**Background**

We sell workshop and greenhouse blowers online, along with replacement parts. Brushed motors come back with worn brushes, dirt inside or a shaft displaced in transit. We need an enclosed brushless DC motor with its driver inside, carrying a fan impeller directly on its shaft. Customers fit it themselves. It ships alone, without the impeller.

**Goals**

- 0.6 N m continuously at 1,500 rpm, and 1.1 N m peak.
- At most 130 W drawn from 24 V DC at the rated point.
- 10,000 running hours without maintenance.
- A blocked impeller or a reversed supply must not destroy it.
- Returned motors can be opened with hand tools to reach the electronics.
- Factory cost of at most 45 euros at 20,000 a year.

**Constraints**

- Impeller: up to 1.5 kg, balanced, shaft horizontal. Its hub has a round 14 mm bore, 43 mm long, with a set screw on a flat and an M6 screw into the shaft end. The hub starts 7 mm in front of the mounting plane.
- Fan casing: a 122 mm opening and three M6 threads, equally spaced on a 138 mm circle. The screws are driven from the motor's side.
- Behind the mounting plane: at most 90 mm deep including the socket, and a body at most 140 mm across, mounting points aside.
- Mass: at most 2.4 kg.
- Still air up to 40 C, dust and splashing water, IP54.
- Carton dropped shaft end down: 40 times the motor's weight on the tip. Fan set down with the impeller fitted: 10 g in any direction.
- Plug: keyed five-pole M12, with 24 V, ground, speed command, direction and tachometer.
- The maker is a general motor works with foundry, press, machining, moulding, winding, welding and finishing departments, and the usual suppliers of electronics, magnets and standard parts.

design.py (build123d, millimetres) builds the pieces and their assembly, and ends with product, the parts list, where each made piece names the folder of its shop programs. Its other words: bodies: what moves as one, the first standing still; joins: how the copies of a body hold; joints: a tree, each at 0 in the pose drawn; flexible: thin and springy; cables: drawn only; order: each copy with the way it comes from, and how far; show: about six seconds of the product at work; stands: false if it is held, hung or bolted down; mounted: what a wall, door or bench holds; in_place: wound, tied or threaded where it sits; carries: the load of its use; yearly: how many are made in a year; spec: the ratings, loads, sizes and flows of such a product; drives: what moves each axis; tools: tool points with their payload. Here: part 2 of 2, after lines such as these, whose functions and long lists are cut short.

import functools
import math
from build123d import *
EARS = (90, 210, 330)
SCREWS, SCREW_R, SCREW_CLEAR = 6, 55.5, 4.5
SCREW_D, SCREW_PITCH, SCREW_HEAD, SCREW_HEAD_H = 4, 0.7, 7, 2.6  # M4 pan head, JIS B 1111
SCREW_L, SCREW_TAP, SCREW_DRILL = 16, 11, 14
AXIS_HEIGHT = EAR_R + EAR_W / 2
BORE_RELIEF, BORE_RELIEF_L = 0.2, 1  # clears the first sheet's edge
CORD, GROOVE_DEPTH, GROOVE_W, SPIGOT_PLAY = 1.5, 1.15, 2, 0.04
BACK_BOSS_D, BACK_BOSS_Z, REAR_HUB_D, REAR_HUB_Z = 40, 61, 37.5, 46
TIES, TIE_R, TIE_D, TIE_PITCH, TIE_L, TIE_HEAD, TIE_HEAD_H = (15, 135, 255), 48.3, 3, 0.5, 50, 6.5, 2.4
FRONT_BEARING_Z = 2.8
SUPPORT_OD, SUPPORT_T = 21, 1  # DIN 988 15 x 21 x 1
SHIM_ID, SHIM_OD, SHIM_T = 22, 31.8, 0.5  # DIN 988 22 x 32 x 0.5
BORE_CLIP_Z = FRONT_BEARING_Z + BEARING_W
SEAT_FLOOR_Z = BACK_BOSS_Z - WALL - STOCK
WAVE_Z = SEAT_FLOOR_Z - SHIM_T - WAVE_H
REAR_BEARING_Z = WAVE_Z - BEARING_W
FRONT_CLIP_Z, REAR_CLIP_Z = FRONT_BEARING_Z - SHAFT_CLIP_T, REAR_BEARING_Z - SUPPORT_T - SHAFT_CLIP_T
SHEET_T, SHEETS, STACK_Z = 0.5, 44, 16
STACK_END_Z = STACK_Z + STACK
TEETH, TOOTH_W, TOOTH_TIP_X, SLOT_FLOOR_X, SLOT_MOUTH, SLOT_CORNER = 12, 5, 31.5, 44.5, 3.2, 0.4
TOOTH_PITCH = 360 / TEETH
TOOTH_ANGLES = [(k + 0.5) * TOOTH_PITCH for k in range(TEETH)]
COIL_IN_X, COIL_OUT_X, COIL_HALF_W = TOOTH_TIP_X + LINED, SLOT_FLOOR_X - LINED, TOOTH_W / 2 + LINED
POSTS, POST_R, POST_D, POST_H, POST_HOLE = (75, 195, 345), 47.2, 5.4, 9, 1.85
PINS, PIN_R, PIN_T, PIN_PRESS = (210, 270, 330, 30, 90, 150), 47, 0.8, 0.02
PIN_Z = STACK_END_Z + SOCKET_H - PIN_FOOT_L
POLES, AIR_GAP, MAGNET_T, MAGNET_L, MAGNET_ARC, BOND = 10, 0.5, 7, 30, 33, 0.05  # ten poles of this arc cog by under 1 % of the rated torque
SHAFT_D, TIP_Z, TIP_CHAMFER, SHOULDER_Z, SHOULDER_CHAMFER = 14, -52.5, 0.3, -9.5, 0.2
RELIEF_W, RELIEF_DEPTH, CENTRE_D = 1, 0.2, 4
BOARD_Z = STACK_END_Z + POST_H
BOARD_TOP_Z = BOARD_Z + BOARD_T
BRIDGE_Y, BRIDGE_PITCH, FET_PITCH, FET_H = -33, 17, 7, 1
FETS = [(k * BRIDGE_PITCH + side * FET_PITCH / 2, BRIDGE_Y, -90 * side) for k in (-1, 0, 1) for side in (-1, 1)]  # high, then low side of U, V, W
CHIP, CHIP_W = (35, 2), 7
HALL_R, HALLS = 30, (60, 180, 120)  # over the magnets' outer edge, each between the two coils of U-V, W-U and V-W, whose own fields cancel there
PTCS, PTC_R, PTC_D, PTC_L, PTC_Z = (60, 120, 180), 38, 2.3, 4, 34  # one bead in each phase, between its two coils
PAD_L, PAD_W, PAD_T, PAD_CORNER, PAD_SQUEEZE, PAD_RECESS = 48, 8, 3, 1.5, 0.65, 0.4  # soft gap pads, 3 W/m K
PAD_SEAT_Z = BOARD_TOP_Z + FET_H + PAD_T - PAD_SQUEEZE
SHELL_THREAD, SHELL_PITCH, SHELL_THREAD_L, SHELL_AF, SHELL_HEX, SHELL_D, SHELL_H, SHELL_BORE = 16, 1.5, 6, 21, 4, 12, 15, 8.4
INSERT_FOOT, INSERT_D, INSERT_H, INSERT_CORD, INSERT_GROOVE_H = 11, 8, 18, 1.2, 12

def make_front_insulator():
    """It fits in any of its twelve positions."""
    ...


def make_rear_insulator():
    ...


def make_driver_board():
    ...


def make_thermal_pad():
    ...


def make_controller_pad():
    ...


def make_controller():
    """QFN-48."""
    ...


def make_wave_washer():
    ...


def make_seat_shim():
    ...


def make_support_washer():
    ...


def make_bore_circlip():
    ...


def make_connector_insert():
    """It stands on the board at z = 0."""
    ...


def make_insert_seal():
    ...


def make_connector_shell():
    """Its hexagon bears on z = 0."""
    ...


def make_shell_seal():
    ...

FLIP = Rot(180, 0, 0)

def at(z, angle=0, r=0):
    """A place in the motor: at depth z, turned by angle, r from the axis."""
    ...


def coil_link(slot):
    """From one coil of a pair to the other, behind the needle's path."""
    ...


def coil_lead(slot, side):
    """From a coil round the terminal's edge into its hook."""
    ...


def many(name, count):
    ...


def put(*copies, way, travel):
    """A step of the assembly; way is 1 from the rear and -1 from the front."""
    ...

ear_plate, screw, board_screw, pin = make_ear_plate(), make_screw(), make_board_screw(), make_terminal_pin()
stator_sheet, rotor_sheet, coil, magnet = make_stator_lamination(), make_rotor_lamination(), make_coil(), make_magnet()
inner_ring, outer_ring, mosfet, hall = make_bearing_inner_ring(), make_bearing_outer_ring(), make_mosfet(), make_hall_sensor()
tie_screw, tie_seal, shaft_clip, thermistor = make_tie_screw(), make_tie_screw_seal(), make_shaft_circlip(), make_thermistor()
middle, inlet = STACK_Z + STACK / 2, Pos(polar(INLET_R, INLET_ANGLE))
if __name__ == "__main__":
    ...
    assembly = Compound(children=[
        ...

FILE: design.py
        *[at(z) * outer_ring for z in (FRONT_BEARING_Z, REAR_BEARING_Z)],  # Bearing outer ring
        at(BORE_CLIP_Z) * make_bore_circlip(),  # Bore circlip-1
        *[at(z) * shaft_clip for z in (REAR_CLIP_Z, FRONT_CLIP_Z)],  # Shaft circlip
        at(REAR_BEARING_Z - SUPPORT_T) * make_support_washer(),  # Support washer-1
        at(WAVE_Z) * make_wave_washer(),  # Wave washer-1
        at(SEAT_FLOOR_Z - SHIM_T) * make_seat_shim(),  # Seat shim-1
        *[at(STACK_Z + k * SHEET_T) * rotor_sheet for k in range(SHEETS)],  # Rotor lamination
        *[at(middle - MAGNET_L / 2, k * 360 / POLES) * magnet for k in range(POLES)],  # Magnet
        *[at(STACK_Z + k * SHEET_T) * stator_sheet for k in range(SHEETS)],  # Stator lamination
        at(STACK_Z) * FLIP * make_front_insulator(),  # Front insulator-1
        at(STACK_END_Z) * make_rear_insulator(),  # Rear insulator-1
        *[at(middle, a, COIL_IN_X) * Plane.YZ.location * coil for a in TOOTH_ANGLES],  # Coil
        *[at(PIN_Z, a, PIN_R - PIN_T / 2) * Plane.YZ.location * pin for a in PINS],  # Terminal pin
        at(BOARD_Z) * make_driver_board(),  # Driver board-1
        *[at(BOARD_TOP_Z) * Pos(x, y) * Rot(0, 0, turn) * mosfet for x, y, turn in FETS],  # MOSFET
        at(BOARD_TOP_Z) * Pos(CHIP) * make_controller(),  # Controller-1
        *[at(BOARD_Z, a, HALL_R) * FLIP * hall for a in HALLS],  # Hall sensor
        *[at(PTC_Z, a, PTC_R) * thermistor for a in PTCS],  # Thermistor
        *[at(BOARD_TOP_Z, a, POST_R) * board_screw for a in POSTS],  # Board screw
        at(PAD_SEAT_Z - PAD_T) * Pos(0, BRIDGE_Y) * make_thermal_pad(),  # Thermal pad-1
        at(PAD_SEAT_Z - PAD_T) * Pos(CHIP) * make_controller_pad(),  # Controller pad-1
        at(BOARD_TOP_Z) * inlet * make_connector_insert(),  # Connector insert-1
        at(BOARD_TOP_Z + INSERT_GROOVE_H) * inlet * make_insert_seal(),  # Insert seal-1
        at(BACK_BOSS_Z) * inlet * make_connector_shell(),  # Connector shell-1
        at(BACK_BOSS_Z + GROOVE_DEPTH - CORD / 2) * inlet * make_shell_seal(),  # Shell seal-1
    ])

STATOR_SHEETS, ROTOR_SHEETS = many("Stator lamination", SHEETS), many("Rotor lamination", SHEETS)
COILS, MAGNETS, TERMINALS = many("Coil", TEETH), many("Magnet", POLES), many("Terminal pin", len(PINS))
MOSFETS, HALL_SENSORS, THERMISTORS = many("MOSFET", len(FETS)), many("Hall sensor", len(HALLS)), many("Thermistor", len(PTCS))
TIE_SCREW = "sealing screw M3x50, button head with captive O-ring"
INSERT = "board connector M12, male insert with O-ring, keyed, 2 x 12 A and 3 x 2 A"
SHELL = "connector shell M12 x 1 with O-ring, screw-in M16 x 1.5, IP67"
PAINT, PAD = "#3c3c3e paint", "#7fa8c9 plastic"

product = {
    "name": "Brushless DC motor 126 x 65 with three mounting ears",
    "yearly": 20000,
    "pieces": {
        "Cup": {"folder": "cup", "material": "aluminium A380", "finish": PAINT},
        "Front cover": {"folder": "front_cover", "material": "aluminium A380", "finish": PAINT},
        "Rear cover": {"folder": "rear_cover", "material": "aluminium A380", "finish": PAINT},
        "Ear plate": {"folder": "ear_plate", "material": "mild steel S235", "finish": "nickel"},  # S355MC strip: 200 N on one ear gives 175 MPa
        "Shaft": {"folder": "shaft", "material": "steel C45", "finish": "blackened steel"},
        "Stator lamination": {"folder": "stator_lamination", "material": "electrical steel M400-50A", "finish": "steel"},
        "Rotor lamination": {"folder": "rotor_lamination", "material": "electrical steel M400-50A", "finish": "steel"},
        "Front insulator": {"folder": "front_insulator", "material": "PBT-GF30 V0", "finish": "#e8e4d8 plastic"},
        "Rear insulator": {"folder": "rear_insulator", "material": "PBT-GF30 V0", "finish": "#e8e4d8 plastic"},
        "Terminal pin": {"folder": "terminal_pin", "material": "brass C260", "finish": "tin"},
        "Driver board": {"folder": "driver_board", "material": "FR4", "finish": "green"},
        "Thermal pad": {"folder": "thermal_pad", "material": "silicone", "finish": PAD},
        "Controller pad": {"folder": "controller_pad", "material": "silicone", "finish": PAD},
        "Coil": {"bought": "enamelled copper magnet wire 0.67 mm, class F, 99 turns", "material": "copper", "finish": "copper", "grams": 24.3},  # wound here from the spool; drawn as one solid
        "Magnet": {"bought": "ferrite arc magnet Y40, R29.5 x R22.5 x 30, 33 degrees, magnetised radially", "material": "ferrite", "finish": "dark grey", "grams": 15.2},  # north and south outward in turn
        "MOSFET": {"bought": "MOSFET CSD18534Q5A, 60 V, 50 A, SON 5 x 6", "material": "epoxy", "finish": "black plastic", "grams": 0.1},
        "Controller": {"bought": "three-phase controller chip AMT49413, 50 V, 105 C ambient, QFN-48", "material": "epoxy", "finish": "black plastic", "grams": 0.13},
        "Hall sensor": {"bought": "Hall latch sensor DRV5013FA, 1.3 mT, SOT-23", "material": "epoxy", "finish": "black plastic", "grams": 0.01},
        # Each bead lies in a dab of thermal putty, which doesn't set and isn't drawn
        "Thermistor": {"bought": "PTC thermistor for windings, DIN 44081, 120 C, insulated bead", "material": "epoxy", "finish": "dark grey plastic", "grams": 0.1},
        "Screw": {"bought": "pan head screw JIS B 1111 M4x16, cross recess, with thread-locking patch", "material": "steel", "finish": "nickel", "grams": 1.9,
                  "threads": [{"male": True, "d": SCREW_D, "pitch": SCREW_PITCH, "from": [0, 0, 0], "to": [0, 0, -SCREW_L]}]},
        "Tie screw": {"bought": TIE_SCREW, "material": "steel", "finish": "zinc steel", "grams": 3.2,
                      "threads": [{"male": True, "d": TIE_D, "pitch": TIE_PITCH, "from": [0, 0, 18 - TIE_L], "to": [0, 0, -TIE_L]}]},
        "Tie screw seal": {"bought": TIE_SCREW, "material": "rubber", "finish": "black", "grams": 0.01},
        "Board screw": {"bought": "TAPPING 2.2x6.5"},
        "Dowel": {"bought": "slotted spring pin ISO 8752 3 x 10, heavy duty, 6.32 kN", "material": "spring steel", "finish": "oiled spring steel", "grams": 0.326, "flexible": True},
        "Front O-ring": {"bought": "O-ring 100 x 1.5, nbr 70", "material": "rubber", "finish": "black", "grams": 0.7},
        "Rear O-ring": {"bought": "O-ring 108 x 1.5, nbr 70", "material": "rubber", "finish": "black", "grams": 0.75},
        "Bearing inner ring": {"bought": "BEARING 6002"},  # 6002-2Z/C3, greased for life
        "Bearing outer ring": {"bought": "BEARING 6002"},
        "Shaft seal": {"bought": "rotary shaft seal 15 x 24 x 5, type AS, nbr, packed with grease between its lips", "material": "rubber", "finish": "#3c3c3e plastic", "grams": 3},
        "Wave washer": {"bought": "wave spring washer for bearing 6201, 31.6 x 26.4 x 0.4, 50 N", "material": "spring steel", "finish": "bright steel", "grams": 0.744, "flexible": True},
        "Seat shim": {"bought": "shim ring 22 x 32 x 0.5, steel, DIN 988", "material": "steel", "finish": "steel", "grams": 1.6},
        "Support washer": {"bought": "shim ring 15 x 21 x 1, steel, DIN 988", "material": "steel", "finish": "steel", "grams": 1.3},
        "Shaft circlip": {"bought": "shaft circlip DIN 471 15 x 1, groove 14.3 x 1.1", "material": "spring steel", "finish": "blackened spring steel", "grams": 0.718},
        "Bore circlip": {"bought": "bore circlip DIN 472 32 x 1.2, groove 33.7 x 1.3", "material": "spring steel", "finish": "blackened spring steel", "grams": 2.277},
        "Connector insert": {"bought": INSERT, "material": "pa6", "finish": "black plastic", "grams": 2.5},
        "Insert seal": {"bought": INSERT, "material": "rubber", "finish": "black", "grams": 0.03},
        "Connector shell": {"bought": SHELL, "material": "zinc", "finish": "nickel", "grams": 17,
                            "threads": [{"male": True, "d": SHELL_THREAD, "pitch": SHELL_PITCH, "from": [0, 0, GROOVE_DEPTH], "to": [0, 0, -SHELL_THREAD_L]}]},
        "Shell seal": {"bought": SHELL, "material": "rubber", "finish": "black", "grams": 0.12},
    },
    "bodies": {
        "housing": ["Cup-1"],
        "rotor": ["Shaft-1", "Bearing inner ring-1", "Bearing inner ring-2", "Shaft circlip-1", "Shaft circlip-2", "Support washer-1", *ROTOR_SHEETS, *MAGNETS],
    },
    "joins": [
        *[[a, b, "press"] for sheets in (STATOR_SHEETS, ROTOR_SHEETS) for a, b in zip(sheets, sheets[1:])],  # the interlocks
        *[[sheet, "Cup-1", "press"] for sheet in STATOR_SHEETS[round(BORE_RELIEF_L / SHEET_T):]],
        *[[sheet, "Shaft-1", "press"] for sheet in ROTOR_SHEETS[round(RELIEF_W / SHEET_T):]],
        *[[magnet, ROTOR_SHEETS[SHEETS // 2], "glue"] for magnet in MAGNETS],  # bonded along the whole core
        *[[coil, insulator, "tie"] for coil in COILS for insulator in ("Front insulator-1", "Rear insulator-1")],
        *[[pin, "Rear insulator-1", "press"] for pin in TERMINALS],
        *[[part, "Driver board-1", "solder"] for part in (*TERMINALS, *MOSFETS, *HALL_SENSORS, *THERMISTORS, "Controller-1", "Connector insert-1")],
        ["Bearing inner ring-1", "Shaft-1", "press"],
        ["Bearing inner ring-2", "Shaft-1", "press"],
        ["Shaft seal-1", "Front cover-1", "press"],  # its rubber rim is 0.2 larger than drawn
        ["Dowel-1", "Cup-1", "press"],
        ["Shaft circlip-1", "Shaft-1", "snap"],
        ["Shaft circlip-2", "Shaft-1", "snap"],
        ["Bore circlip-1", "Front cover-1", "snap"],
    ],
    "joints": [{"name": "shaft", "type": "hinge", "on": "housing", "moves": "rotor", "at": [0, 0, AXIS_HEIGHT], "axis": [0, -1, 0]}],
    # Warm, 0.108 mWb a tooth and 0.33 ohm between terminals give 0.6 N m at 1,500 rpm from 24 V and 5.2 A rms, and 1.15 N m at the driver's limit of 12.7 A.
    # The 21 W of loss bring the housing to 76 C, the board to 85 C and the coils to 100 C in still air of 40 C; the impeller's air takes 15 K off.
    "drives": [{"joint": "shaft", "by": ["Coil-1", "Magnet-1"], "rated": 0.6, "peak": 1.1, "speed": 9000, "brake": False}],
    "tools": [{"on": "Shaft-1", "at": [0, (TIP_Z + SHOULDER_Z) / 2, AXIS_HEIGHT], "payload_kg": 1.5}],
    # Rails: 24 V from the host at the connector, 4.8 A rated and 8 A peak, through a 10 A fuse and a reverse-polarity switch; 5 V, 20 mA, from the controller.
    # Motor: six MOSFETs on the board -> terminals U, V, W, each linked on the board to the one opposite -> a delta of two parallel paths.
    #   One wire runs round all twelve teeth. Between two terminals lie two coils of opposite sense, and each pair is the reverse of the last.
    # Hall sensors and thermistors: soldered into the board and fed with 5 V. The board inverts the third Hall signal, so that the three are 120 electrical degrees apart.
    #   A hot winding or board, 1.3 s of stall, or 28 V on the rail switches the bridge off. No brake and no fan.
    # Connector: 24 V, ground, speed command, direction, tachometer. The lead is the host's, whose stop button cuts the 24 V.
    "cables": [
        *[coil_lead(a, side) for a in PINS for side in (-1, 1)],
        *[coil_link(a + TOOTH_PITCH) for a in PINS],
    ],
    "order": [
        {"group": "board", "steps": [
            {"put": ["Driver board-1"]},
            put(*MOSFETS, "Controller-1", way=1, travel=5),
            put(*HALL_SENSORS, *THERMISTORS, way=-1, travel=5),
            put("Connector insert-1", "Insert seal-1", way=1, travel=5)]},
        # Both cores leave their dies as finished stacks.
        {"group": "stator core", "steps": [{"put": STATOR_SHEETS[:1]}, *[put(sheet, way=1, travel=2) for sheet in STATOR_SHEETS[1:]]]},
        {"group": "rotor core", "steps": [{"put": ROTOR_SHEETS[:1]}, *[put(sheet, way=1, travel=2) for sheet in ROTOR_SHEETS[1:]]]},
        {"group": "stator", "steps": [
            {"put": ["@stator core"]},
            put("Front insulator-1", way=-1, travel=15),
            put("Rear insulator-1", way=1, travel=15),
            put(*TERMINALS, way=1, travel=12),
            {"put": COILS, "in_place": "wound"}]},  # then the hooks are fused, and the winding is tested and varnished
        {"group": "cover", "steps": [
            {"put": ["Front cover-1"]},
            put("Front O-ring-1", way=1, travel=8),
            put("Bearing inner ring-1", "Bearing outer ring-1", way=1, travel=16),
            put("Bore circlip-1", way=1, travel=6)]},
        {"group": "rotor", "steps": [
            {"put": ["Shaft-1"]},
            put("@rotor core", way=1, travel=43),
            *[{"put": [magnet], "from": list(at(0, k * 360 / POLES).x_axis.direction), "travel": 10} for k, magnet in enumerate(MAGNETS)],
            put("Shaft circlip-1", way=1, travel=15),
            put("Support washer-1", way=1, travel=15),
            put("Bearing inner ring-2", "Bearing outer ring-2", way=1, travel=15),
            put("@cover", way=-1, travel=70),
            put("Shaft circlip-2", way=-1, travel=58),
            put("Shaft seal-1", way=-1, travel=56)]},
        {"group": "rear cover", "steps": [
            {"put": ["Rear cover-1"]},
            put("Rear O-ring-1", way=-1, travel=10),
            put("Thermal pad-1", "Controller pad-1", "Seat shim-1", way=-1, travel=20),
            put("Wave washer-1", way=-1, travel=20)]},
        {"put": ["Cup-1"]},
        put("Dowel-1", way=-1, travel=10),
        put("@stator", way=1, travel=45),  # into the cup at 140 C
        put("@board", way=1, travel=20),  # once the cup has cooled
        put(*many("Board screw", len(POSTS)), way=1, travel=10),
        put("@rotor", way=-1, travel=58),  # between two centres, one of which reaches through the open rear; a collet then holds the shaft until the rear cover is on
        put(*many("Ear plate", len(EARS)), way=-1, travel=10),
        put(*many("Screw", SCREWS), way=-1, travel=20),
        put("@rear cover", way=1, travel=38),  # the motor is lowered onto it
        put("Connector shell-1", "Shell seal-1", way=1, travel=20),
        put(*many("Tie screw", len(TIES)), *many("Tie screw seal", len(TIES)), way=1, travel=55),
    ],
    "show": [{"move": {"shaft": 360}, "seconds": 2}, {"move": {"shaft": 1800}, "seconds": 2.5, "steady": True}, {"move": {"shaft": 1440}, "seconds": 1.5}],
    "stands": False,
    "mounted": many("Ear plate", len(EARS)),
    "carries": [{"on": ["Shaft-1"], "newtons": 15}],
    "spec": {"grams": 2000, "volts": 24, "watts": 115, "loads": [{"joint": "shaft", "newton_metres": 1.1}]},
}
